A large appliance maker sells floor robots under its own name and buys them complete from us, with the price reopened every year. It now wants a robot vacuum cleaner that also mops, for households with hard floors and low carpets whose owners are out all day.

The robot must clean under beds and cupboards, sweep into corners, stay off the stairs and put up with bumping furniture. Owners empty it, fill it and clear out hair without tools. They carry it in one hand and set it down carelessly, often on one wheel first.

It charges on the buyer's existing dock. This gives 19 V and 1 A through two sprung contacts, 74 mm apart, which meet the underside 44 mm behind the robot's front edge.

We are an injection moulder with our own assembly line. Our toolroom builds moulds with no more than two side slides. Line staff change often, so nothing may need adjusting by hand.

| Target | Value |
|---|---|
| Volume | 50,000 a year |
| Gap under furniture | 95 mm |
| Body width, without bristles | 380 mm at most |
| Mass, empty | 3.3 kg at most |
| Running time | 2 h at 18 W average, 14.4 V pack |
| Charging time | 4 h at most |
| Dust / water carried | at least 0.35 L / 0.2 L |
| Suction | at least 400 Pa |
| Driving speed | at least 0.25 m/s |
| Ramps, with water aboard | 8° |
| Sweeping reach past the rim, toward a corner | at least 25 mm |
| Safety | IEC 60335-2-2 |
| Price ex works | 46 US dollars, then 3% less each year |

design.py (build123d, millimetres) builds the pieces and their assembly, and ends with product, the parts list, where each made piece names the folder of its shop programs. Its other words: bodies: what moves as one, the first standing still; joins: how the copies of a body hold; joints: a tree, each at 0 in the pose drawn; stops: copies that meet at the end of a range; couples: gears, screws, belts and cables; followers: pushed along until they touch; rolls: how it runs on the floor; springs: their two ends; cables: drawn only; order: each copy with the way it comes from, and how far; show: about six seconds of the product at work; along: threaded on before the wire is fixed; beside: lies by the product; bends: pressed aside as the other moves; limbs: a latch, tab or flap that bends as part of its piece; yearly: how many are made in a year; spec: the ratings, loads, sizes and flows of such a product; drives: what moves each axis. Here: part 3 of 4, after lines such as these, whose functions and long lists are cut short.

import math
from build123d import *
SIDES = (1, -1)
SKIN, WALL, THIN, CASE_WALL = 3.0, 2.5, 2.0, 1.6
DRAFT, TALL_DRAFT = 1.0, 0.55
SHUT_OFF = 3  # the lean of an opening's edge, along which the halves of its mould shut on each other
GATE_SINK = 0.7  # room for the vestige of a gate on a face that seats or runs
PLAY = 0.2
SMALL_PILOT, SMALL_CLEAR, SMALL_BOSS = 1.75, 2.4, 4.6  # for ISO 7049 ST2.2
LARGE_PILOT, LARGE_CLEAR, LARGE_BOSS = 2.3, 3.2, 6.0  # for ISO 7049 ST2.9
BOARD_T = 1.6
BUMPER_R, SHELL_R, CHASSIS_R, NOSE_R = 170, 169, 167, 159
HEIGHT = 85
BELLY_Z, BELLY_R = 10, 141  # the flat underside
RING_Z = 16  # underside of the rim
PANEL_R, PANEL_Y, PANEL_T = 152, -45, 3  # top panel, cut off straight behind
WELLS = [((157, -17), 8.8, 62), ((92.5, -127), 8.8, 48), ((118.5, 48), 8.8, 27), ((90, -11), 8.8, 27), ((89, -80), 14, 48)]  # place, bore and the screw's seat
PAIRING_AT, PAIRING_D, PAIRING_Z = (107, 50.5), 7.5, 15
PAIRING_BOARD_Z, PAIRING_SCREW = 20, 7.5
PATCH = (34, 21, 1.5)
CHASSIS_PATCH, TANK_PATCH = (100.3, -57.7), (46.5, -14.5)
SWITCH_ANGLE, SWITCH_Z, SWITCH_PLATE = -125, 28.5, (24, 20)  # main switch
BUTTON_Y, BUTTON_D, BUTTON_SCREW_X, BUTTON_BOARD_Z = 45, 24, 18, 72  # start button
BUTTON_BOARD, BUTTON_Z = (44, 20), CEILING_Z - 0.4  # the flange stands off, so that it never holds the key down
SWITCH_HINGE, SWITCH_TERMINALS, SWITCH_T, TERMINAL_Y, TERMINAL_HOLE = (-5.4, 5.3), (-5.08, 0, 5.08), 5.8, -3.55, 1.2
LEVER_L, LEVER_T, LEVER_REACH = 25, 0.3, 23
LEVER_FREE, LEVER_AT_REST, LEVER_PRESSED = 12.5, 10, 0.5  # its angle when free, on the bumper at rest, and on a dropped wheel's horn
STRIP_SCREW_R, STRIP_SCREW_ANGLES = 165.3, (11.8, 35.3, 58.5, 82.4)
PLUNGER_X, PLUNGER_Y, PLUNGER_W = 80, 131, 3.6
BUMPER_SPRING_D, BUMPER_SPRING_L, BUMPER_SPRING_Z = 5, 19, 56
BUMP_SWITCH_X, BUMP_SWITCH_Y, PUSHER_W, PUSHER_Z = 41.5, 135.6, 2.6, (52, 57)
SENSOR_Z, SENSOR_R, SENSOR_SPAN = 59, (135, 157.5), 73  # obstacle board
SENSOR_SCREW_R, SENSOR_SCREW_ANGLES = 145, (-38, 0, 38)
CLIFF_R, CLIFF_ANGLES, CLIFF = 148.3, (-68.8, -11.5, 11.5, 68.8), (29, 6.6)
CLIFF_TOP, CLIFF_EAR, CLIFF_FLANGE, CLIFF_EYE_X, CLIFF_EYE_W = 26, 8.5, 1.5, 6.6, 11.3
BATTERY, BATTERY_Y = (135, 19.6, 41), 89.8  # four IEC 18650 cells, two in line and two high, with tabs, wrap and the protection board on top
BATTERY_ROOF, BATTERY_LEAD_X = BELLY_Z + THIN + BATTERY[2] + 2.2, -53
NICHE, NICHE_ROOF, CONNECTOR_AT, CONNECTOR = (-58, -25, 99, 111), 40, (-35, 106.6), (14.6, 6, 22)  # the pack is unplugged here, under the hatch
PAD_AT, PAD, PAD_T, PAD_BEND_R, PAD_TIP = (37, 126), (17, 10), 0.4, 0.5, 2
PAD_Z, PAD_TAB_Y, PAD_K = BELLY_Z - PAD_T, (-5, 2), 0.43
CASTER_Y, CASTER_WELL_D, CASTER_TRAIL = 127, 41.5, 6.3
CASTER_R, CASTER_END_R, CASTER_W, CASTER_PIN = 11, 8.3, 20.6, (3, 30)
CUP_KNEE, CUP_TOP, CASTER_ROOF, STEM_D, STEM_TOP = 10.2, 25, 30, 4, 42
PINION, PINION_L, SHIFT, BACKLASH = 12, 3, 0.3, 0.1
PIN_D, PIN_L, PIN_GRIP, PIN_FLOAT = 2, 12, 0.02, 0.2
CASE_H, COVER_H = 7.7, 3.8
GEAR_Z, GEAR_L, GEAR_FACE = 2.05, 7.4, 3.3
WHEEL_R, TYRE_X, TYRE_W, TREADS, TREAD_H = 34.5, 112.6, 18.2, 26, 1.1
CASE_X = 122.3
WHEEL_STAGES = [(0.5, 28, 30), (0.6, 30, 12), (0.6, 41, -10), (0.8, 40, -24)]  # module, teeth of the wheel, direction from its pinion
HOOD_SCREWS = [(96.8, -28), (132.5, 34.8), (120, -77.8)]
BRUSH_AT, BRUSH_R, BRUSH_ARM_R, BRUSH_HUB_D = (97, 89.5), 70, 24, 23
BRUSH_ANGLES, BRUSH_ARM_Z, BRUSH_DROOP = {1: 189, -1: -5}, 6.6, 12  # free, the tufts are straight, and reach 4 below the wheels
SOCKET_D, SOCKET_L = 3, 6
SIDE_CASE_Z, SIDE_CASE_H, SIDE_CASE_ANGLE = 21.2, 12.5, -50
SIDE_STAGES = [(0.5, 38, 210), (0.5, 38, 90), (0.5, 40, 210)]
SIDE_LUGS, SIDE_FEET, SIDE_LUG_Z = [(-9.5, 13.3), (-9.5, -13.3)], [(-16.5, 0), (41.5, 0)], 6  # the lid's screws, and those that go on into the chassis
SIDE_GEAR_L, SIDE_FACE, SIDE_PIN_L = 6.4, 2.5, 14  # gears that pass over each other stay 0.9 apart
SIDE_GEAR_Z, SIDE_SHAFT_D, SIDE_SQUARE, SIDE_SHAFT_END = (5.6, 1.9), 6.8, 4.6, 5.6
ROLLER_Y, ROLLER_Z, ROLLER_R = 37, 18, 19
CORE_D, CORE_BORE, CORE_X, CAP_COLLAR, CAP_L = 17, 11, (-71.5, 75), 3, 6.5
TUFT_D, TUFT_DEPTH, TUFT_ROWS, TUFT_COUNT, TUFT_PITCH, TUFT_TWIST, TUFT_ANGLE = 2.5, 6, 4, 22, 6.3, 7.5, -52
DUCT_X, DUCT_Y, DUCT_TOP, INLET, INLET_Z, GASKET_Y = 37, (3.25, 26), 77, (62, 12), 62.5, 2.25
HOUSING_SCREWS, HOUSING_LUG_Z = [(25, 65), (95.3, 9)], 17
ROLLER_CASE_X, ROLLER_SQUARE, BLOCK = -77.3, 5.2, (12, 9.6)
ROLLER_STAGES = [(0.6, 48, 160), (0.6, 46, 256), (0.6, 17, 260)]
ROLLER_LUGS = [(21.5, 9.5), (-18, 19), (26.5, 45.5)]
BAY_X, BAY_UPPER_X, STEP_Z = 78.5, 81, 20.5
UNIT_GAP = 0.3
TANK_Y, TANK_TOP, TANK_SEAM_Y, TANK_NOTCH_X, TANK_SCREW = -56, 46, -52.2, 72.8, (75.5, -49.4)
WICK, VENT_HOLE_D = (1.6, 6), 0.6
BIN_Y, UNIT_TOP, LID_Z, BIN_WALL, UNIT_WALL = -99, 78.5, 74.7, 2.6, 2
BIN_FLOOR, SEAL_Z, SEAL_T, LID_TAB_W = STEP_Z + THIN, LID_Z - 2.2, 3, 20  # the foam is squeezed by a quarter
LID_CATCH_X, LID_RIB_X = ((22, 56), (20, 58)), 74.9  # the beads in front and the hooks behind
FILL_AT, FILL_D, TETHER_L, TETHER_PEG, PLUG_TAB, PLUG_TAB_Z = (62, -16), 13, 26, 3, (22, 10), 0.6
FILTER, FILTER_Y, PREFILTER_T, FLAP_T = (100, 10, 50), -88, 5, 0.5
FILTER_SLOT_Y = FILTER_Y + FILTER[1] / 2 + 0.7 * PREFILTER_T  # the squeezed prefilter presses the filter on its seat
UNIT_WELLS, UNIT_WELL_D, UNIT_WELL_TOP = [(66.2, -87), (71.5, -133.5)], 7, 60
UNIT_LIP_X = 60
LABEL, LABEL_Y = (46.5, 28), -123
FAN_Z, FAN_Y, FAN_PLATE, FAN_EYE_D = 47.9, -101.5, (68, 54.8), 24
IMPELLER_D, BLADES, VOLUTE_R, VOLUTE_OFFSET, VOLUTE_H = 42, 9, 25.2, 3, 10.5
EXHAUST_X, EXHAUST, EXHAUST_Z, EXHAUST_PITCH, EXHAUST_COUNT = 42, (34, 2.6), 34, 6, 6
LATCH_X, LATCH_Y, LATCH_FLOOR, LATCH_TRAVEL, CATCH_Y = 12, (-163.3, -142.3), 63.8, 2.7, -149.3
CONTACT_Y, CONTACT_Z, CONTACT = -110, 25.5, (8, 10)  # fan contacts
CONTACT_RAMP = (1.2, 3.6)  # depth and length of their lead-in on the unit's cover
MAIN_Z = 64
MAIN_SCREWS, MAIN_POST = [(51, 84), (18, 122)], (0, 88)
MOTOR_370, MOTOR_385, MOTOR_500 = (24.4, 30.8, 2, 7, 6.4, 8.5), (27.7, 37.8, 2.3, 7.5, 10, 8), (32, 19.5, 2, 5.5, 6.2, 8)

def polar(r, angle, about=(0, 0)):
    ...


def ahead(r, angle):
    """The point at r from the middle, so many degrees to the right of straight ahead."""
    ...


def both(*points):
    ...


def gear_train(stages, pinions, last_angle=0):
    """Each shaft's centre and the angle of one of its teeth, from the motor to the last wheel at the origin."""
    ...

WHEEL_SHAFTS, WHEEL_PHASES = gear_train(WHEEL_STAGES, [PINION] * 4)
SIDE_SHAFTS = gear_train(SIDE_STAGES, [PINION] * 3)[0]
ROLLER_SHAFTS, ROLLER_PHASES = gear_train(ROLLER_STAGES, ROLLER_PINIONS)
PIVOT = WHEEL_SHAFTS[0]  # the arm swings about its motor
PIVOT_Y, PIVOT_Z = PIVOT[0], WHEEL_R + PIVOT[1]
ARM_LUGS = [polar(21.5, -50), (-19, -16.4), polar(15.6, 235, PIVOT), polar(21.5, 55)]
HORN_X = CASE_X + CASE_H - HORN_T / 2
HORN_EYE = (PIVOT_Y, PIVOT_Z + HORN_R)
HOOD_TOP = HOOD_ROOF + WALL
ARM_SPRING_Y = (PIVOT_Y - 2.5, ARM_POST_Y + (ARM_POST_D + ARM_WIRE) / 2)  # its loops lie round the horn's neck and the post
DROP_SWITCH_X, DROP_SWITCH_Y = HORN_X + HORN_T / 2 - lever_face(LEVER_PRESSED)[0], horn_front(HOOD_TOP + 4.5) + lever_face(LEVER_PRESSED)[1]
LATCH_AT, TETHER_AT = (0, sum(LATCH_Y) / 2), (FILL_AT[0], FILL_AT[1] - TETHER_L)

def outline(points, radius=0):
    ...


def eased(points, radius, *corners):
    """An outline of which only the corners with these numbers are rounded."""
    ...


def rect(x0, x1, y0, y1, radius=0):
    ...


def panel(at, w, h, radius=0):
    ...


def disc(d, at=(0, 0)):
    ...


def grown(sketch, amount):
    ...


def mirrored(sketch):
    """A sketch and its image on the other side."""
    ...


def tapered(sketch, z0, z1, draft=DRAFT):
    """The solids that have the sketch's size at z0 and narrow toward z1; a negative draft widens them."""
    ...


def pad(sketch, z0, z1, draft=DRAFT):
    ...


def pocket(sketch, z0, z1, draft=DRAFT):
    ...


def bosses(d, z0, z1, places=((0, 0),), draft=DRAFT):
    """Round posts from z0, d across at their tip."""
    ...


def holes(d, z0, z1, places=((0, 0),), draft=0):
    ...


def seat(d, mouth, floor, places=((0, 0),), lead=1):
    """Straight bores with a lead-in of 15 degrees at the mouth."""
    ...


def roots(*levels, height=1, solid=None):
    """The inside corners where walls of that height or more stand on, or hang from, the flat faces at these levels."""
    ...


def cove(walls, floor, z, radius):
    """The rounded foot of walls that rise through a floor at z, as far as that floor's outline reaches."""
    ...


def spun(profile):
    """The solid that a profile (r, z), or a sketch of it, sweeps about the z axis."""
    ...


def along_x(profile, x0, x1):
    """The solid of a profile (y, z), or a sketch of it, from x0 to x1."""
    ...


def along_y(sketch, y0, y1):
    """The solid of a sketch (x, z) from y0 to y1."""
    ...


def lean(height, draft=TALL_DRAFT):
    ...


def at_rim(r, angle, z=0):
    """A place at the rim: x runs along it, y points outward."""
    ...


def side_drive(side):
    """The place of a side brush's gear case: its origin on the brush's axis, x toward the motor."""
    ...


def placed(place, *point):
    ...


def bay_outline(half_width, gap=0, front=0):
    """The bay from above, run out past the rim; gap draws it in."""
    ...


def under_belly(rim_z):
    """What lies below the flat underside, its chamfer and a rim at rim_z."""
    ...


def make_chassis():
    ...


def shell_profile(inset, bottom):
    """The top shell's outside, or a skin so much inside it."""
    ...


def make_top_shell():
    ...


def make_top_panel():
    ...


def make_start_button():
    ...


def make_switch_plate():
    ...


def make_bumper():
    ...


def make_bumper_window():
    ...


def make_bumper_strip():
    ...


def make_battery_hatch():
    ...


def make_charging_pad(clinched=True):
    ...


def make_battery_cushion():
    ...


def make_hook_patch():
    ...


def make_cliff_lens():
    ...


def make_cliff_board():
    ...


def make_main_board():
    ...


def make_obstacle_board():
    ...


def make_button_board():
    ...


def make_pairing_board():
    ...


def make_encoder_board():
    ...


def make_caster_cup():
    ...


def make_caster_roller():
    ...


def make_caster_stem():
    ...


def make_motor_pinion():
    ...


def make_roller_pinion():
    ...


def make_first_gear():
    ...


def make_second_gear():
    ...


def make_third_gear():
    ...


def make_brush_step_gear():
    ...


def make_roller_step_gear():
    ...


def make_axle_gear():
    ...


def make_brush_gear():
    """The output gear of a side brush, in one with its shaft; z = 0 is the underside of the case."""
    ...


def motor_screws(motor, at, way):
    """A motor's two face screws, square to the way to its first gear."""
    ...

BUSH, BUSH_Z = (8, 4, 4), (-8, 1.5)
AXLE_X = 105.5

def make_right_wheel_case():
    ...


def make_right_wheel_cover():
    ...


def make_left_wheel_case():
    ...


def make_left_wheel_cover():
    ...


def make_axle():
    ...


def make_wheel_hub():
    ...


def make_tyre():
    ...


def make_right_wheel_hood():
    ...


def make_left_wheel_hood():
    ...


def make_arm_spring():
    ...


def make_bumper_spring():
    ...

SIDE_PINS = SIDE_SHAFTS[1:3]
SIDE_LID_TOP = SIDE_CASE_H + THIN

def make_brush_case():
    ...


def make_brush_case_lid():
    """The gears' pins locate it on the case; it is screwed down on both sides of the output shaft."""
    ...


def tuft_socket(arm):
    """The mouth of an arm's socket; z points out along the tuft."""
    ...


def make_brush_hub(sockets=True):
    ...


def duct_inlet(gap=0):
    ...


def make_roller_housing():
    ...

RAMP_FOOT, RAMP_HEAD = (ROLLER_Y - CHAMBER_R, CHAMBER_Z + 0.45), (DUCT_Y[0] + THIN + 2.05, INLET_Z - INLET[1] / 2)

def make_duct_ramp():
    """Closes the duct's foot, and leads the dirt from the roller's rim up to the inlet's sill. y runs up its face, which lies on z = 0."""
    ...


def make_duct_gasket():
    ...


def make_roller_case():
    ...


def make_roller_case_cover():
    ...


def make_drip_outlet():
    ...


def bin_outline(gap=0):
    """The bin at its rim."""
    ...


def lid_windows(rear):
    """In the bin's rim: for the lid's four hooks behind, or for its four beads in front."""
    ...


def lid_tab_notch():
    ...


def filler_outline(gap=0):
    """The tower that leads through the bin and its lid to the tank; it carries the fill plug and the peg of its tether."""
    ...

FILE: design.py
def make_dust_bin():
    w, t, _ = FILTER
    front, rear, floor = FILTER_SLOT_Y, FILTER_Y - t / 2, BIN_FLOOR
    guide = outline([(w / 2 - 2.5, BIN_Y + 1.5), (w / 2 + 2.6, BIN_Y + 1.5), (w / 2 + 2.6, front + 2.4), (w / 2 - 2.5, front + 2.4), (w / 2 - 2.5, front), (w / 2 + 0.1, front),
                     (w / 2 + 0.1, rear), (w / 2 - 2.5, rear)])
    with BuildPart() as dust_bin:
        pad(bin_outline(), UNIT_TOP, STEP_Z, TALL_DRAFT)
        pocket(rect(-100, 100, TANK_Y - 0.9, 20), TANK_TOP, 0, -TALL_DRAFT)
        room = tapered(bin_outline(BIN_WALL), UNIT_TOP + 1, floor, TALL_DRAFT)[0]
        add(room - tapered(rect(-100, 100, TANK_Y - 0.9 - BIN_WALL, 20), TANK_TOP + THIN, 0, -TALL_DRAFT)[0], mode=Mode.SUBTRACT)
        pocket(bin_outline(1.2), UNIT_TOP, SEAL_Z, TALL_DRAFT)
        fillet(roots(SEAL_Z), 0.6)
        pad(filler_outline(), LID_Z + THIN, TANK_TOP + 1, -TALL_DRAFT)
        bosses(LARGE_BOSS, floor - 1, STEP_Z + 10, both(UNIT_WELLS[0]))
        fillet(roots(floor, TANK_TOP + THIN), THIN / 2)
        add(lid_tab_notch(), mode=Mode.SUBTRACT)
        # a tongue locates it in the tank, to which it is welded
        tank = rect(2.6 - BAY_UPPER_X, BAY_UPPER_X - 2.6, TANK_Y + 1.7, -2.3, 1)
        pad(tank - grown(tank, -1.2), TANK_TOP + 0.5, TANK_TOP - 1.5, 0)
        fillet([edge for edge in roots(TANK_TOP) if edge.center().Y > TANK_Y], 0.3)
        pad(mirrored(guide), floor - 1, SEAL_Z, TALL_DRAFT)
        pocket(filler_outline(-1.6) - disc(FILL_D + 3.8, FILL_AT), TANK_TOP - 1, LID_Z, TALL_DRAFT)
        holes(TETHER_PEG, LID_Z - 1, LID_Z + THIN, [TETHER_AT])
        holes(FILL_D, LID_Z + THIN, TANK_TOP - 1, [FILL_AT], -TALL_DRAFT)
        holes(LARGE_PILOT, STEP_Z, STEP_Z + 8.5, both(UNIT_WELLS[0]))
        add([along_y(sketch, -4, 1) for sketch in (duct_inlet(), *lid_windows(False))], mode=Mode.SUBTRACT)
        add([along_y(sketch, BIN_Y - 1, BIN_Y + 3.5) for sketch in (disc(FAN_EYE_D + 2, (0, FAN_Z)), *lid_windows(True))], mode=Mode.SUBTRACT)
    return dust_bin.part


def make_prefilter():
    with BuildPart() as foam:
        pad(rect(-FILTER[0] / 2, FILTER[0] / 2, 0, LID_Z - PLAY - BIN_FLOOR, 1), 0, PREFILTER_T, 0)
    return foam.part


def make_inlet_flap():
    """Glued along its upper edge; the air lifts it, and it keeps the dirt in when the unit is carried."""
    with BuildPart() as flap:
        pad(panel((0, 0.5), INLET[0] + 6, INLET[1] + 5, 2), 0, FLAP_T, 0)
    return flap.part


def make_bin_lid():
    edge, top = 1.2 + PLAY, LID_Z + THIN
    with BuildPart() as lid:
        pad(bin_outline(edge), LID_Z, top, 0)
        front, rear = 0.2 - edge, BIN_Y + edge
        bead = [(front - 1, LID_Z), (front, LID_Z), (front + 0.65, top - 1), (front, top), (front - 1, top)]  # lets go when the tab is lifted
        hook = [(rear + 1, LID_Z), (rear, LID_Z), (rear - 0.8, top - 1), (rear - 0.8, top), (rear + 1, top)]
        add([along_x(profile, side * x - 4, side * x + 4) for profile, places in zip((bead, hook), LID_CATCH_X) for x in places for side in SIDES])
        pad(panel((0, 0), LID_TAB_W, 5, 1), LID_Z, top, 0)
        # ribs underneath keep it flat on its seal, and leave its top smooth
        pad(mirrored(rect(LID_RIB_X - 0.7, LID_RIB_X + 0.7, BIN_Y + 6, -6)), LID_Z, LID_Z - 8)
        pad(panel((0, FILTER_SLOT_Y + 5), 2 * LID_RIB_X, 1.4), LID_Z, LID_Z - 5)
        pocket(panel((FILL_AT[0] - PLUG_TAB[0], FILL_AT[1]), 20, PLUG_TAB[1] + 4, 4), top, top - 0.8, 0)  # lets a nail under the plug's tab
        pocket(filler_outline(PLAY), LID_Z, top, 0)
    return lid.part


def make_lid_seal():
    """Round the bin's rim, over the filter and its guides, and round the tank's filler."""
    half, (x, y) = FILTER[0] / 2, FILL_AT
    with BuildPart() as seal:
        pad(bin_outline(1.4) - rect(4.8 - BAY_UPPER_X, BAY_UPPER_X - 4.8, BIN_Y + 4.7, -4.5, 1), 0, SEAL_T, 0)
        pad(rect(-half - 4, half + 4, BIN_Y + 3, FILTER_Y + 2, 1) - rect(1 - half, half - 1, BIN_Y + 4.7, FILTER_Y - 2, 1), 0, SEAL_T, 0)
        pad(filler_outline(2.7) + rect(x - 7, x + 7, y, -3), 0, SEAL_T, 0)
        pocket(filler_outline(-0.9), 0, SEAL_T, 0)
    return seal.part


def make_fill_plug():
    r, peg = FILL_D / 2, TETHER_PEG / 2 + 0.15
    with BuildPart() as plug:
        add(spun([(0, 1.8), (r + 1.2, 1.8), (r + 1.8, 1.2), (r + 1.8, 0), (r + 0.35, 0), (r + 0.35, -4.5), (r - 0.6, -6), (r - 1.8, -6), (r - 1.9, 0), (0, 0)]))
        pad(rect(-PLUG_TAB[0], 0, -PLUG_TAB[1] / 2, PLUG_TAB[1] / 2, 3), PLUG_TAB_Z, 1.8, 0)  # pull tab
        pad(rect(-1.5, 1.5, -TETHER_L, -r), 0, 1, 0)  # tether, with a barbed peg
        with Locations((0, -TETHER_L)):
            add(spun([(0, 1.8), (2.6, 1.8), (3, 1.4), (3, 0), (peg, 0), (peg, -THIN), (peg + 0.3, -THIN), (peg + 0.3, -THIN - 0.4), (peg - 0.5, -THIN - 1.8), (0, -THIN - 1.8)]))
        holes(VENT_HOLE_D, 0, 1.8)  # lets air in as the wicks draw; too fine to spill
    return plug.part


def fan_guides():
    """Forks that take the edges of the fan's plate."""
    x, y0, y1 = FAN_PLATE[0] / 2 + 0.1, FAN_Y - THIN - 0.1, FAN_Y + 0.1
    return mirrored(outline([(x - 3, y0 - THIN), (x + THIN, y0 - THIN), (x + THIN, y1 + 1.8), (x - 3, y1 + 1.8), (x - 3, y1), (x, y1), (x, y0), (x - 3, y0)]))


def make_unit_base():
    stock, r = BELLY_Z - 2, SHELL_R - 0.1
    front, tab_y = TANK_Y - UNIT_GAP, TANK_SCREW[1]
    side_x = BAY_X - UNIT_GAP
    with BuildPart() as base:
        pad(bay_outline(BAY_X, UNIT_GAP, TANK_Y) & disc(2 * r), STEP_Z, stock, TALL_DRAFT)
        floor, ring = BELLY_Z + UNIT_WALL, r - UNIT_WALL - PLAY
        room = spun(eased([(0, floor), (BELLY_R - 0.7, floor), (BELLY_R + 6, RING_Z + UNIT_WALL), (ring - 1.6, RING_Z + UNIT_WALL), (ring - 1.6, HEIGHT), (0, HEIGHT)], UNIT_WALL / 2, 1, 3))
        add(room & tapered(bay_outline(BAY_X, UNIT_GAP + 2.2, TANK_Y), STEP_Z + 1, stock, TALL_DRAFT)[0], mode=Mode.SUBTRACT)
        pad([rect(TANK_NOTCH_X + UNIT_GAP, side_x - 0.2, front - 1, tab_y - 3), rect(0.2 - side_x, -TANK_NOTCH_X - UNIT_GAP, front - 1, TANK_SEAM_Y - UNIT_GAP)], stock, BELLY_Z + 3, 0)
        pad(rect(TANK_NOTCH_X + UNIT_GAP, side_x - 0.2, front - 1, tab_y + 3), BELLY_Z + 3, BELLY_Z + 5, 0)
        bosses(UNIT_WELL_D + 3.6, stock, STEP_Z, both(UNIT_WELLS[0]))
        for at in both(UNIT_WELLS[1]):
            post = tapered(disc(UNIT_WELL_D + 2.6, at), UNIT_WELL_TOP + THIN, stock, -TALL_DRAFT)[0]
            add([post, cove(post, disc(UNIT_WELL_D + 6, at) - disc(2 * BELLY_R + 12), RING_Z + UNIT_WALL, UNIT_WALL / 2)])
        pad([panel((0, FAN_Y - 1), 2 * side_x - 2, THIN), panel((0, -75), 2 * side_x - 2, 1.6)], BELLY_Z + 1, STEP_Z, TALL_DRAFT)
        ends = [edge for edge in base.edges().filter_by_position(Axis.Y, FAN_Y - 3, TANK_Y - 1) if abs(edge.bounding_box().size.Z - (STEP_Z - floor)) < 0.01]
        fillet(roots(floor, height=UNIT_WALL * 4) + ends, 0.8)
        for fork in fan_guides():
            walls = tapered(fork, BELLY_Z + 1, STEP_Z + 9, TALL_DRAFT)[0]
            add([walls, cove(walls, grown(fork, 1), floor, 0.8)])
        pad(panel((-BAY_UPPER_X + 6.3, CONTACT_Y), THIN, CONTACT[0] + 4), BELLY_Z + 1, STEP_Z + 2.1, TALL_DRAFT)
        pad(panel((-BAY_UPPER_X + 5, CONTACT_Y), THIN, CONTACT[0] + 3), BELLY_Z + 1, STEP_Z, TALL_DRAFT)
        pad((disc(2 * ring) - disc(2 * ring - 3.2)) & rect(-UNIT_LIP_X, UNIT_LIP_X, -200, 0), RING_Z + 1, STEP_Z + 1.8, 0)  # locates the cover
        fillet(roots(STEP_Z).sort_by(SortBy.LENGTH)[-1], 0.6)
        add(under_belly(RING_Z), mode=Mode.SUBTRACT)
        holes(UNIT_WELL_D, stock, STEP_Z - THIN, both(UNIT_WELLS[0]), DRAFT)
        holes(UNIT_WELL_D, stock + 6, UNIT_WELL_TOP, both(UNIT_WELLS[1]), TALL_DRAFT)
        holes(LARGE_CLEAR, stock, HEIGHT, both(*UNIT_WELLS))
        holes(SMALL_CLEAR, BELLY_Z, STEP_Z, [TANK_SCREW])
        pocket(panel((0, LABEL_Y), *LABEL, 1) - disc(8, (0, LABEL_Y)), stock, BELLY_Z + 0.2, 0)
    return base.part


def exhaust_slots():
    return [panel((side * EXHAUST_X, EXHAUST_Z + k * EXHAUST_PITCH), *EXHAUST, 1.2) for side in SIDES for k in range(EXHAUST_COUNT)]


def latch_outline(gap=0):
    return rect(-LATCH_X - gap, LATCH_X + gap, LATCH_Y[0] - gap, LATCH_Y[1] + gap, 2 + gap)


def unit_cover_skin(inset=0, front=BIN_Y):
    """The cover's outside, or a skin so much inside it. Its flares lean with the edges of the shell's opening."""
    gap, top = UNIT_GAP + inset, UNIT_TOP - inset
    sides = tapered(rect(gap - BAY_UPPER_X, BAY_UPPER_X - gap, -190, front - gap), STEP_Z, top, TALL_DRAFT)[0]
    return (sides + tapered(bay_outline(BAY_X, gap, CONTACT_Y), STEP_Z, top, SHUT_OFF)[0]) & spun(shell_profile(inset, 0))


def contact_notch():
    return tapered(panel((-BAY_UPPER_X, CONTACT_Y), 7, CONTACT[0] + 0.1), CONTACT_Z + CONTACT[1] / 2 + 0.1, STEP_Z - 1, -SHUT_OFF)[0]


def contact_ramp():
    """Cut from the cover's front edge: it presses the sprung contacts back as the unit slides in."""
    (depth, length), x, y = CONTACT_RAMP, UNIT_GAP - BAY_UPPER_X, BIN_Y - UNIT_GAP
    return tapered(outline([(x - depth, y - 2 * length), (x + 2 * depth, y + length), (x - depth, y + length)]), STEP_Z, HEIGHT, -TALL_DRAFT)[0]


def make_unit_cover():
    with BuildPart() as cover:
        add(unit_cover_skin())
        add(unit_cover_skin(UNIT_WALL, 0), mode=Mode.SUBTRACT)
        pad(rect(-LATCH_X - 2.2, LATCH_X + 2.2, LATCH_Y[0] - 3.8, LATCH_Y[1] + 2.2), UNIT_TOP - 1, LATCH_FLOOR - THIN, TALL_DRAFT)
        bosses(LARGE_BOSS, UNIT_TOP - 1, UNIT_WELL_TOP + THIN, both(UNIT_WELLS[1]), TALL_DRAFT)
        ceiling = UNIT_TOP - UNIT_WALL
        back = cover.faces().filter_by(GeomType.CONE).sort_by(SortBy.AREA)[-2]  # its inside
        corners = back.edges().filter_by_position(Axis.Z, STEP_Z + 1, ceiling - 1)  # where the flares and the latch's well meet it
        fillet(roots(ceiling).filter_by_position(Axis.Y, -SHELL_R, BIN_Y - 2) + corners, UNIT_WALL / 2)
        lead_in = spun([(0, STEP_Z), (SHELL_R - UNIT_WALL + 0.5, STEP_Z), (SHELL_R - UNIT_WALL - 0.5, STEP_Z + 1), (0, STEP_Z + 1)])  # onto the base's lip
        add(lead_in & tapered(rect(-UNIT_LIP_X - 2, UNIT_LIP_X + 2, -200, 0), 0, HEIGHT, 0)[0], mode=Mode.SUBTRACT)
        pad(fan_guides(), UNIT_TOP - 1, UNIT_TOP - 12, TALL_DRAFT)
        pad(panel((0, FAN_Y - 1), FAN_PLATE[0] + 1, 1.6), UNIT_TOP - 1, FAN_Z + FAN_PLATE[1] / 2 + PLAY)  # keeps the fan down
        pad(panel((2.4 - BAY_UPPER_X, CONTACT_Y), 1.8, CONTACT[0] + 4), STEP_Z, UNIT_TOP - 1, -TALL_DRAFT)  # seat of the contact pads
        holes(LARGE_PILOT, UNIT_WELL_TOP + THIN, ceiling, both(UNIT_WELLS[1]), TALL_DRAFT)
        pocket(latch_outline(PLAY), LATCH_FLOOR, HEIGHT, -TALL_DRAFT)
        pocket(panel((0, LATCH_Y[1]), 5, 2 * GATE_SINK, 0.5), LATCH_FLOOR, HEIGHT, -TALL_DRAFT)  # clears the latch's gate
        holes(SMALL_BOSS + 0.4, LATCH_FLOOR - 3, LATCH_FLOOR, [LATCH_AT])
        add([contact_notch(), contact_ramp()], mode=Mode.SUBTRACT)
        add([along_y(slot, -175, -150) for slot in exhaust_slots()], mode=Mode.SUBTRACT)
    return cover.part


def make_latch():
    foot, top = LATCH_FLOOR + LATCH_TRAVEL, UNIT_TOP - PLAY
    hook = [(CATCH_Y + PLAY, top - 1), (LATCH_Y[1] - 0.8, top - 1), (LATCH_Y[1] - 0.8, top), (CATCH_Y + 1.4, top + 2.3), (CATCH_Y + PLAY, top + 2.3)]
    button = rect(2 - LATCH_X, LATCH_X - 2, LATCH_Y[0] + 1, CATCH_Y - 2.7, 2)
    with BuildPart() as latch:
        pad(latch_outline(), foot, top, TALL_DRAFT)
        pad(button, top, HEIGHT - 0.6)
        fillet(latch.faces().sort_by(Axis.Z)[-1].edges(), 0.8)
        add(along_x(hook, 3 - LATCH_X, LATCH_X - 3))
        pocket(latch_outline(-1.6), foot, top - THIN, TALL_DRAFT)
        pocket(rect(3.6 - LATCH_X, LATCH_X - 3.6, LATCH_Y[0] + 2.6, LATCH_AT[1] - 3.8, 0.5), top - THIN - 1, HEIGHT - 2.4, TALL_DRAFT)
        bosses(SMALL_BOSS - 0.2, top - 1, LATCH_FLOOR - THIN, [LATCH_AT], TALL_DRAFT)
        holes(SMALL_PILOT, LATCH_FLOOR - THIN, top - THIN, [LATCH_AT])
    return latch.part


# The fan's pieces lie with its axis at the origin and z toward the motor.

def make_fan_plate():
    with BuildPart() as plate:
        pad(panel((0, 0), *FAN_PLATE, 1), 0, THIN, 0)
        pad(disc(2 * VOLUTE_R - 0.2, (VOLUTE_OFFSET, 0)) - disc(2 * VOLUTE_R - 2.2, (VOLUTE_OFFSET, 0)), THIN, THIN + 0.6, 0)
        add(spun([(0, -1), (FAN_EYE_D / 2 + 1, -1), (FAN_EYE_D / 2 + 1, 0), (FAN_EYE_D / 2, 1), (FAN_EYE_D / 2, 3), (0, 3)]), mode=Mode.SUBTRACT)
    return plate.part


def fan_outlet():
    return tapered(rect(10, 40, -6, 20), THIN - 1, THIN + VOLUTE_H, SHUT_OFF)


def make_fan_housing():
    centre, back = [(VOLUTE_OFFSET, 0)], THIN + VOLUTE_H
    with BuildPart() as housing:
        pad(disc(2 * (VOLUTE_R + 1.8), centre[0]), THIN, back + THIN)
        holes(2 * VOLUTE_R, THIN, back, centre, DRAFT)
        fillet(roots(back), THIN / 2)
        add(fan_outlet(), mode=Mode.SUBTRACT)
        holes(MOTOR_370[4] + 0.1, back - 1, back + THIN)
        holes(2.8, back - 1, back + THIN, motor_screws(MOTOR_370, (0, 0), 0))
        holes(5.3, back - 1, back + 0.5, motor_screws(MOTOR_370, (0, 0), 0))
    return housing.part


def make_impeller():
    """Backward-swept blades under a disc; z = 0 is the disc's face toward the motor."""
    r, height = IMPELLER_D / 2, VOLUTE_H - 3.3
    with BuildSketch() as blade:
        SlotArc(Edge.make_three_point_arc(polar(9, 0), polar(14.5, 45), polar(r - 0.9, 80)), 1.2)
    with BuildPart() as impeller:
        pad(disc(IMPELLER_D + 2), 0, -1.4, 0)
        with PolarLocations(0, BLADES):
            pad(blade.sketch, -1.4, -height, TALL_DRAFT)
        fillet(roots(-1.4), 0.6)
        pocket(disc(IMPELLER_D + 4) - disc(IMPELLER_D), 0, -height, 0)
        add(spun([(0, -1), (4, -1), (2.2, -3), (2, -5.5), (0, -5.5)]))
        seat(MOTOR_370[2] - 0.06, 0, -5.5, lead=0.5)
    return impeller.part


def make_fan_gasket():
    with BuildPart() as gasket:
        pad(disc(FAN_EYE_D + 14) - disc(FAN_EYE_D + 2), 0, 4, 0)
    return gasket.part


# Bought parts

def make_screw(d, length, head_d, head_h, point):
    """A pan-head screw with a cross recess."""
    with BuildPart() as screw:
        tip = [(0.1 * d, -length), (d / 2, 0.8 * d - length)] if point else [(0.38 * d, -length), (d / 2, 0.12 * d - length)]
        add(spun([(0, -length), *tip, (d / 2, 0), (head_d / 2, 0), (head_d / 2, 0.55 * head_h), (0.32 * head_d, head_h), (0, head_h)]))
        pocket([panel((0, 0), 0.55 * head_d, 0.13 * head_d), panel((0, 0), 0.13 * head_d, 0.55 * head_d)], head_h, 0.45 * head_h, 0)
    return screw.part


def make_pin(d, length):
    with BuildPart() as pin:
        Cylinder(d / 2, length, align=(Align.CENTER, Align.CENTER, Align.MIN))
        chamfer(pin.edges().filter_by(GeomType.CIRCLE), 0.1 * d)
    return pin.part


def make_ring(d, bore, length):
    with BuildPart() as ring:
        pad(disc(d) - disc(bore), 0, length, 0)
    return ring.part


def make_e_clip():
    with BuildPart() as e_clip:
        pad(disc(7) - disc(3.2) - outline([(0, -1.35), (4, -1.9), (4, 1.9), (0, 1.35)]), 0, 0.6, 0)
    return e_clip.part


def make_motor(d, body, shaft, _, boss, screws):
    """A can motor: its face on z = 0, the terminals behind."""
    with BuildPart() as motor:
        add(spun([(0, 1.5), (boss / 2, 1.5), (boss / 2, 0), (d / 2 - 0.6, 0), (d / 2, -0.6), (d / 2, 2 - body), (d / 2 - 0.5, 2 - body), (d / 2 - 0.5, -body), (3.2, -body), (3.2, -body - 1.5), (0, -body - 1.5)]))
        pad([panel(at, 0.4, 2) for at in both((screws, 0))], -body, -body - 2.5, 0)
        holes(shaft + 0.04, 2, -body - 2)
        holes(2.5, 0, -3, both((screws, 0)))
    return motor.part


def make_motor_shaft(_, body, d, length, *__, tail=1.4):
    with BuildPart() as shaft:
        pad(disc(d), -body - tail, length, 0)
        chamfer(shaft.edges().filter_by(GeomType.CIRCLE), 0.2)
    return shaft.part


def make_battery():
    length, w, h = BATTERY
    with BuildPart() as pack:
        add(along_x(rect(-w / 2, w / 2, 0, h, 6), -length / 2, length / 2))
        fillet(pack.faces().filter_by(Plane.YZ).edges(), 1.5)
    return pack.part


def make_battery_connector():
    """The pack's plug in its socket; the socket's flange lies under z = 0, and its wedges catch above the panel."""
    w, t, length = CONNECTOR
    with BuildPart() as connector:
        pad(panel((0, 0), w, t, 0.5), -7, length - 15, 0)
        pad(panel((0, 0), w - 1.6, t - 1.4, 0.5), -7, -15, 0)
        pad(panel((0, 0), w + 3, t), 0, -1.2, 0)
        add([along_y(wedge, -1.5, 1.5) for wedge in mirrored(outline([(w / 2 - 0.5, WALL + 0.1), (w / 2 + 0.6, WALL + 0.1), (w / 2 - 0.5, WALL + 4)]))])
    return connector.part


def make_filter():
    w, t, h = FILTER
    pleats = [(-w / 2 + 2 + k * (w - 4) / 32, (t / 2 - 1.2) * (-1) ** k) for k in range(33)]
    with BuildPart() as cartridge:
        pad(panel((0, 0), w, t), 0, h, 0)
        add(along_y(rect(3 - w / 2, w / 2 - 3, 3, h - 3), -t, t), mode=Mode.SUBTRACT)
        pad(outline([(x, y - 0.7) for x, y in pleats] + [(x, y + 0.7) for x, y in reversed(pleats)]), 1, h - 1, 0)
    return cartridge.part

def make_brush_tuft():
    """A bundle of filaments, bound at its root, that fans out flat. The floor bends it up, so that every tip presses."""
    droop, (root_r, tip_r), spread = math.radians(BRUSH_DROOP), (0.45, 0.65), 1.25
    length = (BRUSH_R - BRUSH_ARM_R) / math.cos(droop)
    lift = (length * math.sin(droop) - BRUSH_ARM_Z) / math.cos(droop) + tip_r + 0.02
    with BuildPart() as tuft:
        pad(disc(SOCKET_D - 0.08), -SOCKET_L, 1, 0)
        for rank, (x, y) in enumerate(sorted([(0, 0), *(polar(1, 19 + 60 * k) for k in range(6))]), -3):
            loft([Pos(x + f * (rank * spread - x), y + (lift - y) * f * f * (3 - f) / 2, 0.5 + f * (length - 0.5)) * disc(2 * (root_r + f * (tip_r - root_r))) for f in (0, 1 / 3, 2 / 3, 1)])
    return tuft.part


def make_roller_tuft(reach):
    root, floor = TUFT_D / 2 + 0.04, CORE_D / 2 - TUFT_DEPTH
    with BuildPart() as tuft:
        add(spun([(0, floor), (root, floor), (root, CORE_D / 2 + 0.3), (2.6, reach - 0.2), (0, reach)]))
    return tuft.part


def make_microswitch(way=0):
    """12.8 x 6.5 x 5.8, lying on z = 0, its lever at +y; the terminals are straight, or bent up (1) or down (-1) for a board."""
    bent = [(-1, -0.25), (TERMINAL_Y - 0.25, -0.25), (TERMINAL_Y - 0.25, 5.5), (TERMINAL_Y + 0.25, 5.5), (TERMINAL_Y + 0.25, 0.25), (-1, 0.25)]
    terminal = [(y, SWITCH_T / 2 + way * z) for y, z in bent] if way else panel((-3, SWITCH_T / 2), 4, 0.5)
    with BuildPart() as switch:
        pad(rect(-6.4, 6.4, -1.5, 5), 0, 5.8, 0)
        add([along_x(terminal, x - 0.45, x + 0.45) for x in SWITCH_TERMINALS])
        for z in (0, 4.7):
            pad(rect(-6.4, -4.4, 4.5, 6.3), z, z + 1.1, 0)
        holes(0.9, 0, 5.8, [SWITCH_HINGE])
        holes(2, 0, 5.8, both((3.25, 0)))
    return switch.part


def make_microswitch_lever():
    """About its hinge, along +x."""
    with BuildPart() as lever:
        pad(disc(0.8), 0.1, 5.7, 0)
        pad(rect(0, LEVER_L, -LEVER_T / 2, LEVER_T / 2), 1.3, 4.5, 0)
    return lever.part


ROCKER_SWITCH_L = 15  # rim length, in front of the panel
ROCKER_SWITCH_W = 10.5  # rim width
ROCKER_SWITCH_RIM = 1.5  # rim thickness
ROCKER_SWITCH_CUT_L = 13.5  # cut-out length
ROCKER_SWITCH_CUT_W = 8.5  # cut-out width
ROCKER_SWITCH_PANEL_MIN = 0.8  # thinnest panel
ROCKER_SWITCH_PANEL_MAX = 2  # thickest panel
ROCKER_SWITCH_DEPTH = 10.5  # body depth behind the panel's front, without the tabs
ROCKER_SWITCH_TILT = 11  # tilt of the rocker to either side
ROCKER_SWITCH_TAB_W = 2.8  # width of the push-on tabs
ROCKER_SWITCH_TAB_L = 6  # length of the tabs
ROCKER_SWITCH_TABS = [[0, 0], [5, 0]]  # tabs' places, x and y


def make_rocker_switch_housing():
    with BuildPart() as housing:
        with Locations((0, 0, ROCKER_SWITCH_RIM / 2)):
            Box(ROCKER_SWITCH_L, ROCKER_SWITCH_W, ROCKER_SWITCH_RIM)
        fillet(housing.edges().filter_by(Axis.Z), 1)
        chamfer(housing.faces().sort_by(Axis.Z)[-1].edges(), 0.5)
        with Locations((0, 0, -ROCKER_SWITCH_DEPTH / 2)):
            Box(ROCKER_SWITCH_CUT_L - 0.3, ROCKER_SWITCH_CUT_W - 0.3, ROCKER_SWITCH_DEPTH)
        with BuildSketch(Plane.XZ):  # snap wedges at both ends; their slopes take every panel thickness
            end = ROCKER_SWITCH_CUT_L / 2 - 0.2
            Polygon((end, -ROCKER_SWITCH_PANEL_MIN), (end + 0.75, -ROCKER_SWITCH_PANEL_MAX - 0.4), (end, -ROCKER_SWITCH_DEPTH * 0.65), align=None)
            mirror(about=Plane.YZ)
        extrude(amount=ROCKER_SWITCH_CUT_W * 0.22, both=True)
        with Locations((0, 0, -2.5 - ROCKER_SWITCH_L / 10)):  # well for the rocker
            Box(ROCKER_SWITCH_CUT_L - 2.3, ROCKER_SWITCH_CUT_W - 1.7, ROCKER_SWITCH_L, align=(Align.CENTER, Align.CENTER, Align.MIN), mode=Mode.SUBTRACT)
        with Locations(Location((0, 0, ROCKER_SWITCH_RIM / 2), (90, 0, 0))):
            Cylinder(0.65, ROCKER_SWITCH_CUT_W - 0.8, mode=Mode.SUBTRACT)  # the rocker's pivots snap in here
        with Locations(*[(x, y, -ROCKER_SWITCH_DEPTH - ROCKER_SWITCH_TAB_L / 2) for x, y in ROCKER_SWITCH_TABS]):
            Box(0.8, ROCKER_SWITCH_TAB_W, ROCKER_SWITCH_TAB_L)
        with Locations(*[Location((x, y, -ROCKER_SWITCH_DEPTH - ROCKER_SWITCH_TAB_L * 0.6), (0, 90, 0)) for x, y in ROCKER_SWITCH_TABS]):
            Cylinder(ROCKER_SWITCH_TAB_W / 7, 2, mode=Mode.SUBTRACT)
    return housing.part


def make_rocker_switch_rocker():
    r, slope = ROCKER_SWITCH_CUT_L / 2 - 1.3, math.tan(math.radians(ROCKER_SWITCH_TILT))
    top = ROCKER_SWITCH_RIM / 2 + 0.3  # height of the V's bottom above the pivot
    with BuildPart() as level:
        with BuildSketch(Plane.XZ):
            Circle(r)
            Polygon((0, top), (r, top + r * slope), (r, -2), (-r, -2), (-r, top + r * slope), align=None, mode=Mode.INTERSECT)
        extrude(amount=ROCKER_SWITCH_CUT_W / 2 - 1, both=True)
        with Locations(Location((0, 0, 0), (90, 0, 0))):
            Cylinder(0.6, ROCKER_SWITCH_CUT_W - 0.9)
        with BuildSketch(Plane(Location((0.55 * r, 0, top + 0.55 * r * slope), (0, -ROCKER_SWITCH_TILT, 0)))):
            Rectangle(r * 0.4, 0.6)  # I: on
        extrude(amount=-0.2, mode=Mode.SUBTRACT)
        with BuildSketch(Plane(Location((-0.55 * r, 0, top + 0.55 * r * slope), (0, ROCKER_SWITCH_TILT, 0)))):
            Circle(r * 0.2)  # O: off
            Circle(r * 0.2 - 0.5, mode=Mode.SUBTRACT)
        extrude(amount=-0.2, mode=Mode.SUBTRACT)
    with BuildPart() as rocker:
        with Locations(Location((0, 0, ROCKER_SWITCH_RIM / 2), (0, -ROCKER_SWITCH_TILT, 0))):
            add(level.part)
    return rocker.part


TACT_SWITCH_W = 6  # body, both ways
TACT_SWITCH_H = 5  # height of the button's top over the board
TACT_SWITCH_HB = 3.5  # height of the body over the board
TACT_SWITCH_BUTTON = 3.5  # button diameter
TACT_SWITCH_RIM = 5  # height of the button's round part; below H if a square head for a cap stands on it
TACT_SWITCH_SQ = 0.0  # side of the square head, 0 if none
TACT_SWITCH_PX = 8  # terminals apart along x, middle of hole or pad
TACT_SWITCH_PY = 4.5  # terminals apart along y
TACT_SWITCH_LEG = 0.7  # terminal width
TACT_SWITCH_PIN = 0  # terminal length below the board's top, 0 for surface mount
TACT_SWITCH_SPAN = 9  # width over the terminals


def make_tact_switch_body():
    side, pin = TACT_SWITCH_W / 2, TACT_SWITCH_PX / 2
    leg = [(side - 0.3, 1), (side - 0.3, 1.3), (side + 0.7, 1.3), (side + 0.7, 0.3), (TACT_SWITCH_SPAN / 2, 0.3), (TACT_SWITCH_SPAN / 2, 0), (side + 0.4, 0), (side + 0.4, 1)]
    if TACT_SWITCH_PIN:  # kinked, so that it holds in the board until it is soldered
        leg = [(side - 0.3, 1), (side - 0.3, 1.3), (pin + 0.15, 1.3), (pin + 0.15, 0), (TACT_SWITCH_SPAN / 2, -1), (pin + 0.15, -2), (pin + 0.1, -TACT_SWITCH_PIN),
               (pin - 0.1, -TACT_SWITCH_PIN), (pin - 0.15, -2), (TACT_SWITCH_SPAN / 2 - 0.3, -1), (pin - 0.15, 0), (pin - 0.15, 1)]
    with BuildPart() as body:
        with Locations((0, 0, (TACT_SWITCH_HB - 0.4) / 2)):
            Box(TACT_SWITCH_W, TACT_SWITCH_W, TACT_SWITCH_HB - 0.4)
        with Locations((0, 0, TACT_SWITCH_HB - 0.2)):
            Box(TACT_SWITCH_W - 0.3, TACT_SWITCH_W - 0.3, 0.4)  # the steel cover
        with Locations(*[(s * 0.38 * TACT_SWITCH_W, t * 0.38 * TACT_SWITCH_W, TACT_SWITCH_HB + 0.1) for s in (-1, 1) for t in (-1, 1)]):
            Cylinder(0.07 * TACT_SWITCH_W, 0.2)  # the pegs that rivet it on
        with Locations((0, 0, TACT_SWITCH_HB)):
            Cylinder(TACT_SWITCH_BUTTON / 2 + 0.1, 2.6, mode=Mode.SUBTRACT)
        for y in (-TACT_SWITCH_PY / 2, TACT_SWITCH_PY / 2):
            with BuildSketch(Plane.XZ.offset(y)):
                with BuildLine():
                    Polyline(*leg, close=True)
                make_face()
                mirror(about=Plane.YZ)
            extrude(amount=TACT_SWITCH_LEG / 2, both=True)
    return body.part


def make_tact_switch_button():
    with BuildPart() as button:
        with Locations((0, 0, TACT_SWITCH_HB - 0.8)):
            Cylinder(TACT_SWITCH_BUTTON / 2, TACT_SWITCH_RIM - TACT_SWITCH_HB + 0.8, align=(Align.CENTER, Align.CENTER, Align.MIN))
        chamfer(button.faces().sort_by(Axis.Z)[-1].edges(), 0.15)
        if TACT_SWITCH_SQ:
            with Locations((0, 0, (TACT_SWITCH_RIM + TACT_SWITCH_H) / 2)):
                Box(TACT_SWITCH_SQ, TACT_SWITCH_SQ, TACT_SWITCH_H - TACT_SWITCH_RIM)  # a cap presses onto it
    return button.part


def make_contact_block(plungers):
    """A two-pole block with its face on z = 0: flat pads, or sprung plungers."""
    w, h = CONTACT
    with BuildPart() as block:
        pad(panel((0, 0), w, h), 0, -4, 0)
        pad(panel((0, 0), w + 3, h), -2.8 if plungers else -3.2, -4.2 if plungers else -4.8, 0)
        for y in (-2.2, 2.2):
            with Locations((0, y, 0)):
                add(spun([(0, -7), (0.5, -7), (0.5, -1), (1.2, -1), (1.2, 0), *([(0.5, 0.6), (0, 0.6)] if plungers else [(1.2, 0.1), (0, 0.1)])]))
    return block.part


# Places

def across(x, y, z, angle=0, way=1):
    """A place whose z axis runs along x, turned so many degrees from +y toward +z."""
    return Plane((x, y, z), x_dir=(0, *polar(1, angle)), z_dir=(way, 0, 0)).location


def upright(at, z, angle=0, way=1):
    return Plane((*at, z), x_dir=(*polar(1, angle), 0), z_dir=(0, 0, way)).location


def on_arm(side, at=(0, 0), z=0, angle=0, way=1):
    return across(side * (CASE_X + z), at[0], WHEEL_R + at[1], angle, side * way)


def encoder(side):
    return on_arm(side, PIVOT, -MOTOR_370[1], WHEEL_STAGES[0][2] + 90 * side, -1)


def on_roller_case(at=(0, 0), z=0, angle=0, way=1):
    return across(ROLLER_CASE_X - z, ROLLER_Y + at[0], ROLLER_Z + at[1], angle, -way)


def on_roller(x, way=1):
    return across(x, ROLLER_Y, ROLLER_Z, 0, way)


def on_fan(at=(0, 0), z=0, angle=0, way=1):
    return Plane((0, FAN_Y, FAN_Z), x_dir=(1, 0, 0), z_dir=(0, -1, 0)).location * upright(at, z, angle, way)


def forward(x, y, z):
    return Plane((x, y, z), x_dir=(1, 0, 0), z_dir=(0, 1, 0)).location


def on_switch_plate(z=0):
    out = (*ahead(1, SWITCH_ANGLE), 0)
    return Plane((*ahead(SHELL_R - 7.4 + z, SWITCH_ANGLE), SWITCH_Z + 0.05), x_dir=(-out[1], out[0], 0), z_dir=out).location


def bump_switch(side):
    """Under the obstacle board, its lever in front and pointing outboard."""
    return upright((side * BUMP_SWITCH_X, BUMP_SWITCH_Y), SENSOR_Z - SWITCH_T * (side > 0), 90 - 90 * side, side)


def bump_terminals(side):
    return [placed(bump_switch(side), x, TERMINAL_Y, 0)[:2] for x in SWITCH_TERMINALS]


def drop_switch(side):
    """On the wheel's hood, its lever behind and pointing outboard."""
    return upright((side * DROP_SWITCH_X, DROP_SWITCH_Y), HOOD_TOP + SWITCH_T * (side > 0), 90 - 90 * side, -side)


def brush_phases(side):
    return gear_train(SIDE_STAGES, [PINION] * 3, BRUSH_ANGLES[side] - side_drive(side).orientation.Z)[1]


def brush(side):
    return upright((side * BRUSH_AT[0], BRUSH_AT[1]), 0, BRUSH_ANGLES[side])


GEAR_TOP, COVER_TOP = GEAR_Z + GEAR_L, CASE_H + COVER_H
FAN_BACK = 2 * THIN + VOLUTE_H
CASTER_AXLE = (-CASTER_TRAIL, CASTER_Y, CASTER_R)
CONTACT_X = 0.4 - BAY_UPPER_X
START_SWITCH, PAIRING_SWITCH = upright((0, BUTTON_Y), BUTTON_BOARD_Z + BOARD_T), upright(PAIRING_AT, PAIRING_BOARD_Z, 90, -1)
FLAP = Location((0, 0.2 - BIN_WALL - lean(UNIT_TOP + 1 - INLET_Z), INLET_Z), (90 - TALL_DRAFT, 0, 0))
RAMP = Location((0, *RAMP_FOOT), (math.degrees(math.atan2(RAMP_HEAD[1] - RAMP_FOOT[1], RAMP_HEAD[0] - RAMP_FOOT[0])), 0, 0))
CLIFFS = [at_rim(CLIFF_R, angle, CLIFF_TOP) for angle in CLIFF_ANGLES]

if __name__ == "__main__":
    screw_22x6, screw_22x9, screw_22x16 = (make_screw(2.2, length, 4.2, 1.8, True) for length in (6.5, 9.5, 16))
    screw_29x9, screw_m25 = make_screw(2.9, 9.5, 5.5, 2.4, True), make_screw(2.5, 4, 5, 2.1, False)
    gear_pin, bush, encoder_magnet = make_pin(PIN_D, PIN_L), make_ring(*BUSH), make_ring(12, MOTOR_370[2] - 0.03, 2)
    motor_370, motor_500 = make_motor(*MOTOR_370), make_motor(*MOTOR_500)
    wheel_shaft, brush_shaft = make_motor_shaft(*MOTOR_370, tail=4.8), make_motor_shaft(*MOTOR_500)
    microswitch, lever, brush_pin = make_microswitch(), make_microswitch_lever(), make_pin(PIN_D, SIDE_PIN_L)
    tact_switch, tact_button, wick = make_tact_switch_body(), make_tact_switch_button(), make_pin(*WICK)
    pinion, first_gear, second_gear, third_gear, axle_gear = make_motor_pinion(), make_first_gear(), make_second_gear(), make_third_gear(), make_axle_gear()
    axle, hub, tyre, arm_spring, encoder_board = make_axle(), make_wheel_hub(), make_tyre(), make_arm_spring(), make_encoder_board()
    brush_case, brush_lid, step_gear, brush_gear = make_brush_case(), make_brush_case_lid(), make_brush_step_gear(), make_brush_gear()
    brush_hub, brush_tuft, roller_tuft, stiff_tuft = make_brush_hub(), make_brush_tuft(), make_roller_tuft(ROLLER_R), make_roller_tuft(ROLLER_Z)
    cliff_lens, cliff_board, charging_pad, patch = make_cliff_lens(), make_cliff_board(), make_charging_pad(), make_hook_patch()
    bumper_spring, drip_outlet = make_bumper_spring(), make_drip_outlet()
    assembly = Compound(children=[
        Location() * make_chassis(),  # Chassis-1
        Location() * make_top_shell(),  # Top shell-1
        Location((0, 0, HEIGHT - PANEL_T)) * make_top_panel(),  # Top panel-1
        *[upright(at, z, 0, -1) * screw_29x9 for well, _, z in WELLS for at in both(well)],  # Shell screw
        Location((0, BUTTON_Y, BUTTON_Z)) * make_start_button(),  # Start button-1
        Location((0, BUTTON_Y, BUTTON_BOARD_Z)) * make_button_board(),  # Button board-1
        START_SWITCH * tact_switch,  # Start switch-1
        START_SWITCH * tact_button,  # Start switch button-1
        *[upright(at, BUTTON_BOARD_Z, 0, -1) * screw_22x6 for at in both((BUTTON_SCREW_X, BUTTON_Y))],  # Button board screw
        PAIRING_SWITCH * Pos(0, 0, -BOARD_T) * make_pairing_board(),  # Pairing board-1
        PAIRING_SWITCH * upright((0, -PAIRING_SCREW), -BOARD_T, 0, -1) * screw_22x6,  # Pairing board screw-1
        PAIRING_SWITCH * tact_switch,  # Pairing switch-1
        PAIRING_SWITCH * tact_button,  # Pairing switch button-1
        on_switch_plate() * make_switch_plate(),  # Switch plate-1
        on_switch_plate(1.8) * make_rocker_switch_housing(),  # Main switch-1
        on_switch_plate(1.8) * make_rocker_switch_rocker(),  # Main switch rocker-1
        Location((0, 0, MAIN_Z)) * make_main_board(),  # Main board-1
        *[upright(at, MAIN_Z + BOARD_T) * screw_22x6 for at in both(*MAIN_SCREWS)],  # Main board screw
        Location((0, 0, SENSOR_Z)) * make_obstacle_board(),  # Obstacle board-1
        *[upright(ahead(SENSOR_SCREW_R, angle), SENSOR_Z + BOARD_T) * screw_22x9 for angle in SENSOR_SCREW_ANGLES],  # Obstacle board screw
        *[place * cliff_lens for place in CLIFFS],  # Cliff lens
        *[place * upright((0, 0), CLIFF_FLANGE + BOARD_T, 180, -1) * cliff_board for place in CLIFFS],  # Cliff board
        *[place * upright((0, -CLIFF_EAR), CLIFF_FLANGE + BOARD_T) * screw_22x9 for place in CLIFFS],  # Cliff screw
        *[Location((*at, PAD_Z)) * charging_pad for at in both(PAD_AT)],  # Charging pad
        Location((0, BATTERY_Y, BELLY_Z + THIN)) * make_battery(),  # Battery-1
        Location((*CONNECTOR_AT, NICHE_ROOF)) * make_battery_connector(),  # Battery connector-1
        Location((0, BATTERY_Y, BATTERY_ROOF - 3)) * make_battery_cushion(),  # Battery cushion-1
        Location() * make_battery_hatch(),  # Battery hatch-1
        *[Location((*at, BELLY_Z - PATCH[2])) * patch for at in both(CHASSIS_PATCH, TANK_PATCH)],  # Hook patch
        across(CONTACT_X - 0.7, CONTACT_Y, CONTACT_Z) * make_contact_block(True),  # Sprung contacts-1

        Location() * make_bumper(),  # Bumper-1
        Location() * make_bumper_window(),  # Bumper window-1
        Location() * make_bumper_strip(),  # Bumper strip-1
        *[upright(ahead(STRIP_SCREW_R, side * angle), RING_Z + 1, 0, -1) * screw_22x6 for angle in STRIP_SCREW_ANGLES for side in SIDES],  # Strip screw
        *[forward(side * PLUNGER_X, PLUNGER_Y - BUMPER_SPRING_L, BUMPER_SPRING_Z) * bumper_spring for side in SIDES],  # Bumper spring
        bump_switch(1) * make_microswitch(1),  # Right bump switch-1
        bump_switch(-1) * make_microswitch(-1),  # Left bump switch-1
        bump_switch(1) * Location(SWITCH_HINGE, LEVER_AT_REST) * lever,  # Right bump switch lever-1
        bump_switch(-1) * Location(SWITCH_HINGE, LEVER_AT_REST) * lever,  # Left bump switch lever-1

        Location((0, CASTER_Y, 0)) * make_caster_cup(),  # Caster cup-1
        Location((0, CASTER_Y, 2 * CASTER_R + 2.2)) * make_caster_stem(),  # Caster stem-1
        Location((0, CASTER_Y, STEM_TOP + 0.225)) * make_e_clip(),  # Caster clip-1
        forward(*CASTER_AXLE) * make_caster_roller(),  # Caster roller-1
        forward(*CASTER_AXLE) * Pos(0, 0, -CASTER_PIN[1] / 2) * make_pin(*CASTER_PIN),  # Caster pin-1

        across(CASE_X, 0, WHEEL_R) * make_right_wheel_case(),  # Right wheel case-1
        across(-CASE_X, 0, WHEEL_R) * make_left_wheel_case(),  # Left wheel case-1
        across(CASE_X, 0, WHEEL_R) * make_right_wheel_cover(),  # Right wheel cover-1
        across(-CASE_X, 0, WHEEL_R) * make_left_wheel_cover(),  # Left wheel cover-1
        *[on_arm(side, at, COVER_TOP) * screw_22x9 for side in SIDES for at in ARM_LUGS],  # Wheel cover screw
        *[on_arm(side, PIVOT, 0, WHEEL_STAGES[0][2] + 90) * motor_370 for side in SIDES],  # Wheel motor
        *[on_arm(side, PIVOT) * wheel_shaft for side in SIDES],  # Wheel motor shaft
        *[on_arm(side, at, CASE_WALL) * screw_m25 for side in SIDES for at in motor_screws(MOTOR_370, PIVOT, WHEEL_STAGES[0][2])],  # Wheel motor screw
        *[encoder(side) * encoder_board for side in SIDES],  # Encoder board
        *[on_arm(side, PIVOT, -MOTOR_370[1] - 2.6, 0, -1) * encoder_magnet for side in SIDES],  # Encoder magnet
        *[on_arm(side, PIVOT, GEAR_Z + 0.15, WHEEL_PHASES[0]) * pinion for side in SIDES],  # Motor pinion
        *[on_arm(side, WHEEL_SHAFTS[1], GEAR_Z, WHEEL_PHASES[1]) * first_gear for side in SIDES],  # First gear
        *[on_arm(side, WHEEL_SHAFTS[2], GEAR_TOP, WHEEL_PHASES[2], -1) * second_gear for side in SIDES],  # Second gear
        *[on_arm(side, WHEEL_SHAFTS[3], GEAR_Z, WHEEL_PHASES[3]) * third_gear for side in SIDES],  # Third gear
        *[on_arm(side, z=GEAR_TOP, way=-1) * axle_gear for side in SIDES],  # Axle gear
        *[on_arm(side, at) * gear_pin for side in SIDES for at in WHEEL_SHAFTS[1:4]],  # Wheel gear pin
        *[on_arm(side, z=z) * bush for side in SIDES for z in BUSH_Z],  # Axle bush
        *[on_arm(side, z=AXLE_X - CASE_X) * axle for side in SIDES],  # Axle
        *[on_arm(side, z=TYRE_X - CASE_X) * hub for side in SIDES],  # Wheel hub
        *[on_arm(side, z=TYRE_X - CASE_X) * tyre for side in SIDES],  # Tyre
        Location() * make_right_wheel_hood(),  # Right wheel hood-1
        Location() * make_left_wheel_hood(),  # Left wheel hood-1
        *[upright((side * x, y), PIVOT_Z + WALL) * screw_29x9 for side in SIDES for x, y in HOOD_SCREWS],  # Hood screw
        *[forward(side * HORN_X, ARM_SPRING_Y[0], HORN_EYE[1]) * arm_spring for side in SIDES],  # Arm spring
        *[drop_switch(side) * microswitch for side in SIDES],  # Drop switch
        *[drop_switch(side) * Location(SWITCH_HINGE, LEVER_FREE) * lever for side in SIDES],  # Drop switch lever

        *[side_drive(side) * brush_case for side in SIDES],  # Brush case
        *[side_drive(side) * brush_lid for side in SIDES],  # Brush case lid
        *[side_drive(side) * upright(at, SIDE_LID_TOP) * screw_22x6 for side in SIDES for at in SIDE_LUGS],  # Brush lid screw
        *[side_drive(side) * upright(at, SIDE_LID_TOP) * screw_22x16 for side in SIDES for at in SIDE_FEET],  # Brush case screw
        *[side_drive(side) * upright(SIDE_SHAFTS[0], SIDE_LID_TOP, SIDE_STAGES[0][2] + 90, -1) * motor_500 for side in SIDES],  # Brush motor
        *[side_drive(side) * upright(SIDE_SHAFTS[0], SIDE_LID_TOP, 0, -1) * brush_shaft for side in SIDES],  # Brush motor shaft
        *[side_drive(side) * upright(at, SIDE_CASE_H, 0, -1) * screw_m25 for side in SIDES for at in motor_screws(MOTOR_500, SIDE_SHAFTS[0], SIDE_STAGES[0][2])],  # Brush motor screw
        *[side_drive(side) * upright(SIDE_SHAFTS[0], SIDE_CASE_H - PLAY, brush_phases(side)[0], -1) * pinion for side in SIDES],  # Motor pinion
        *[side_drive(side) * upright(SIDE_SHAFTS[k + 1], z + SIDE_GEAR_L, brush_phases(side)[k + 1], -1) * step_gear for side in SIDES for k, z in enumerate(SIDE_GEAR_Z)],  # Brush step gear
        *[side_drive(side) * upright(at, 0) * brush_pin for side in SIDES for at in SIDE_PINS],  # Brush gear pin
        *[side_drive(side) * Rot(0, 0, brush_phases(side)[3]) * brush_gear for side in SIDES],  # Brush gear
        *[brush(side) * brush_hub for side in SIDES],  # Brush hub
        *[brush(side) * tuft_socket(arm) * brush_tuft for side in SIDES for arm in range(3)],  # Brush tuft

        Location() * make_roller_housing(),  # Roller housing-1
        RAMP * make_duct_ramp(),  # Duct ramp-1
        *[upright(at, HOUSING_LUG_Z + THIN) * screw_22x6 for at in both(*HOUSING_SCREWS)],  # Housing screw
        Location((0, GASKET_Y, INLET_Z), (90, 0, 0)) * make_duct_gasket(),  # Duct gasket-1
        on_roller(ROLLER_CASE_X) * make_roller_case(),  # Roller case-1
        on_roller(ROLLER_CASE_X) * make_roller_case_cover(),  # Roller case cover-1
        *[on_roller_case(at, COVER_TOP) * screw_22x16 for at in ROLLER_LUGS[:2]],  # Roller case screw
        on_roller_case(ROLLER_LUGS[2], COVER_TOP) * screw_22x9,  # Roller cover screw-1
        on_roller_case(ROLLER_SHAFTS[0], 0, ROLLER_STAGES[0][2] + 90) * make_motor(*MOTOR_385),  # Roller motor-1
        on_roller_case(ROLLER_SHAFTS[0]) * make_motor_shaft(*MOTOR_385),  # Roller motor shaft-1
        *[on_roller_case(at, CASE_WALL) * screw_m25 for at in motor_screws(MOTOR_385, ROLLER_SHAFTS[0], ROLLER_STAGES[0][2])],  # Roller motor screw
        on_roller_case(ROLLER_SHAFTS[0], GEAR_Z + 0.15, ROLLER_PHASES[0]) * make_roller_pinion(),  # Roller pinion-1
        on_roller_case(ROLLER_SHAFTS[1], GEAR_Z, ROLLER_PHASES[1]) * make_roller_step_gear(),  # Roller step gear-1
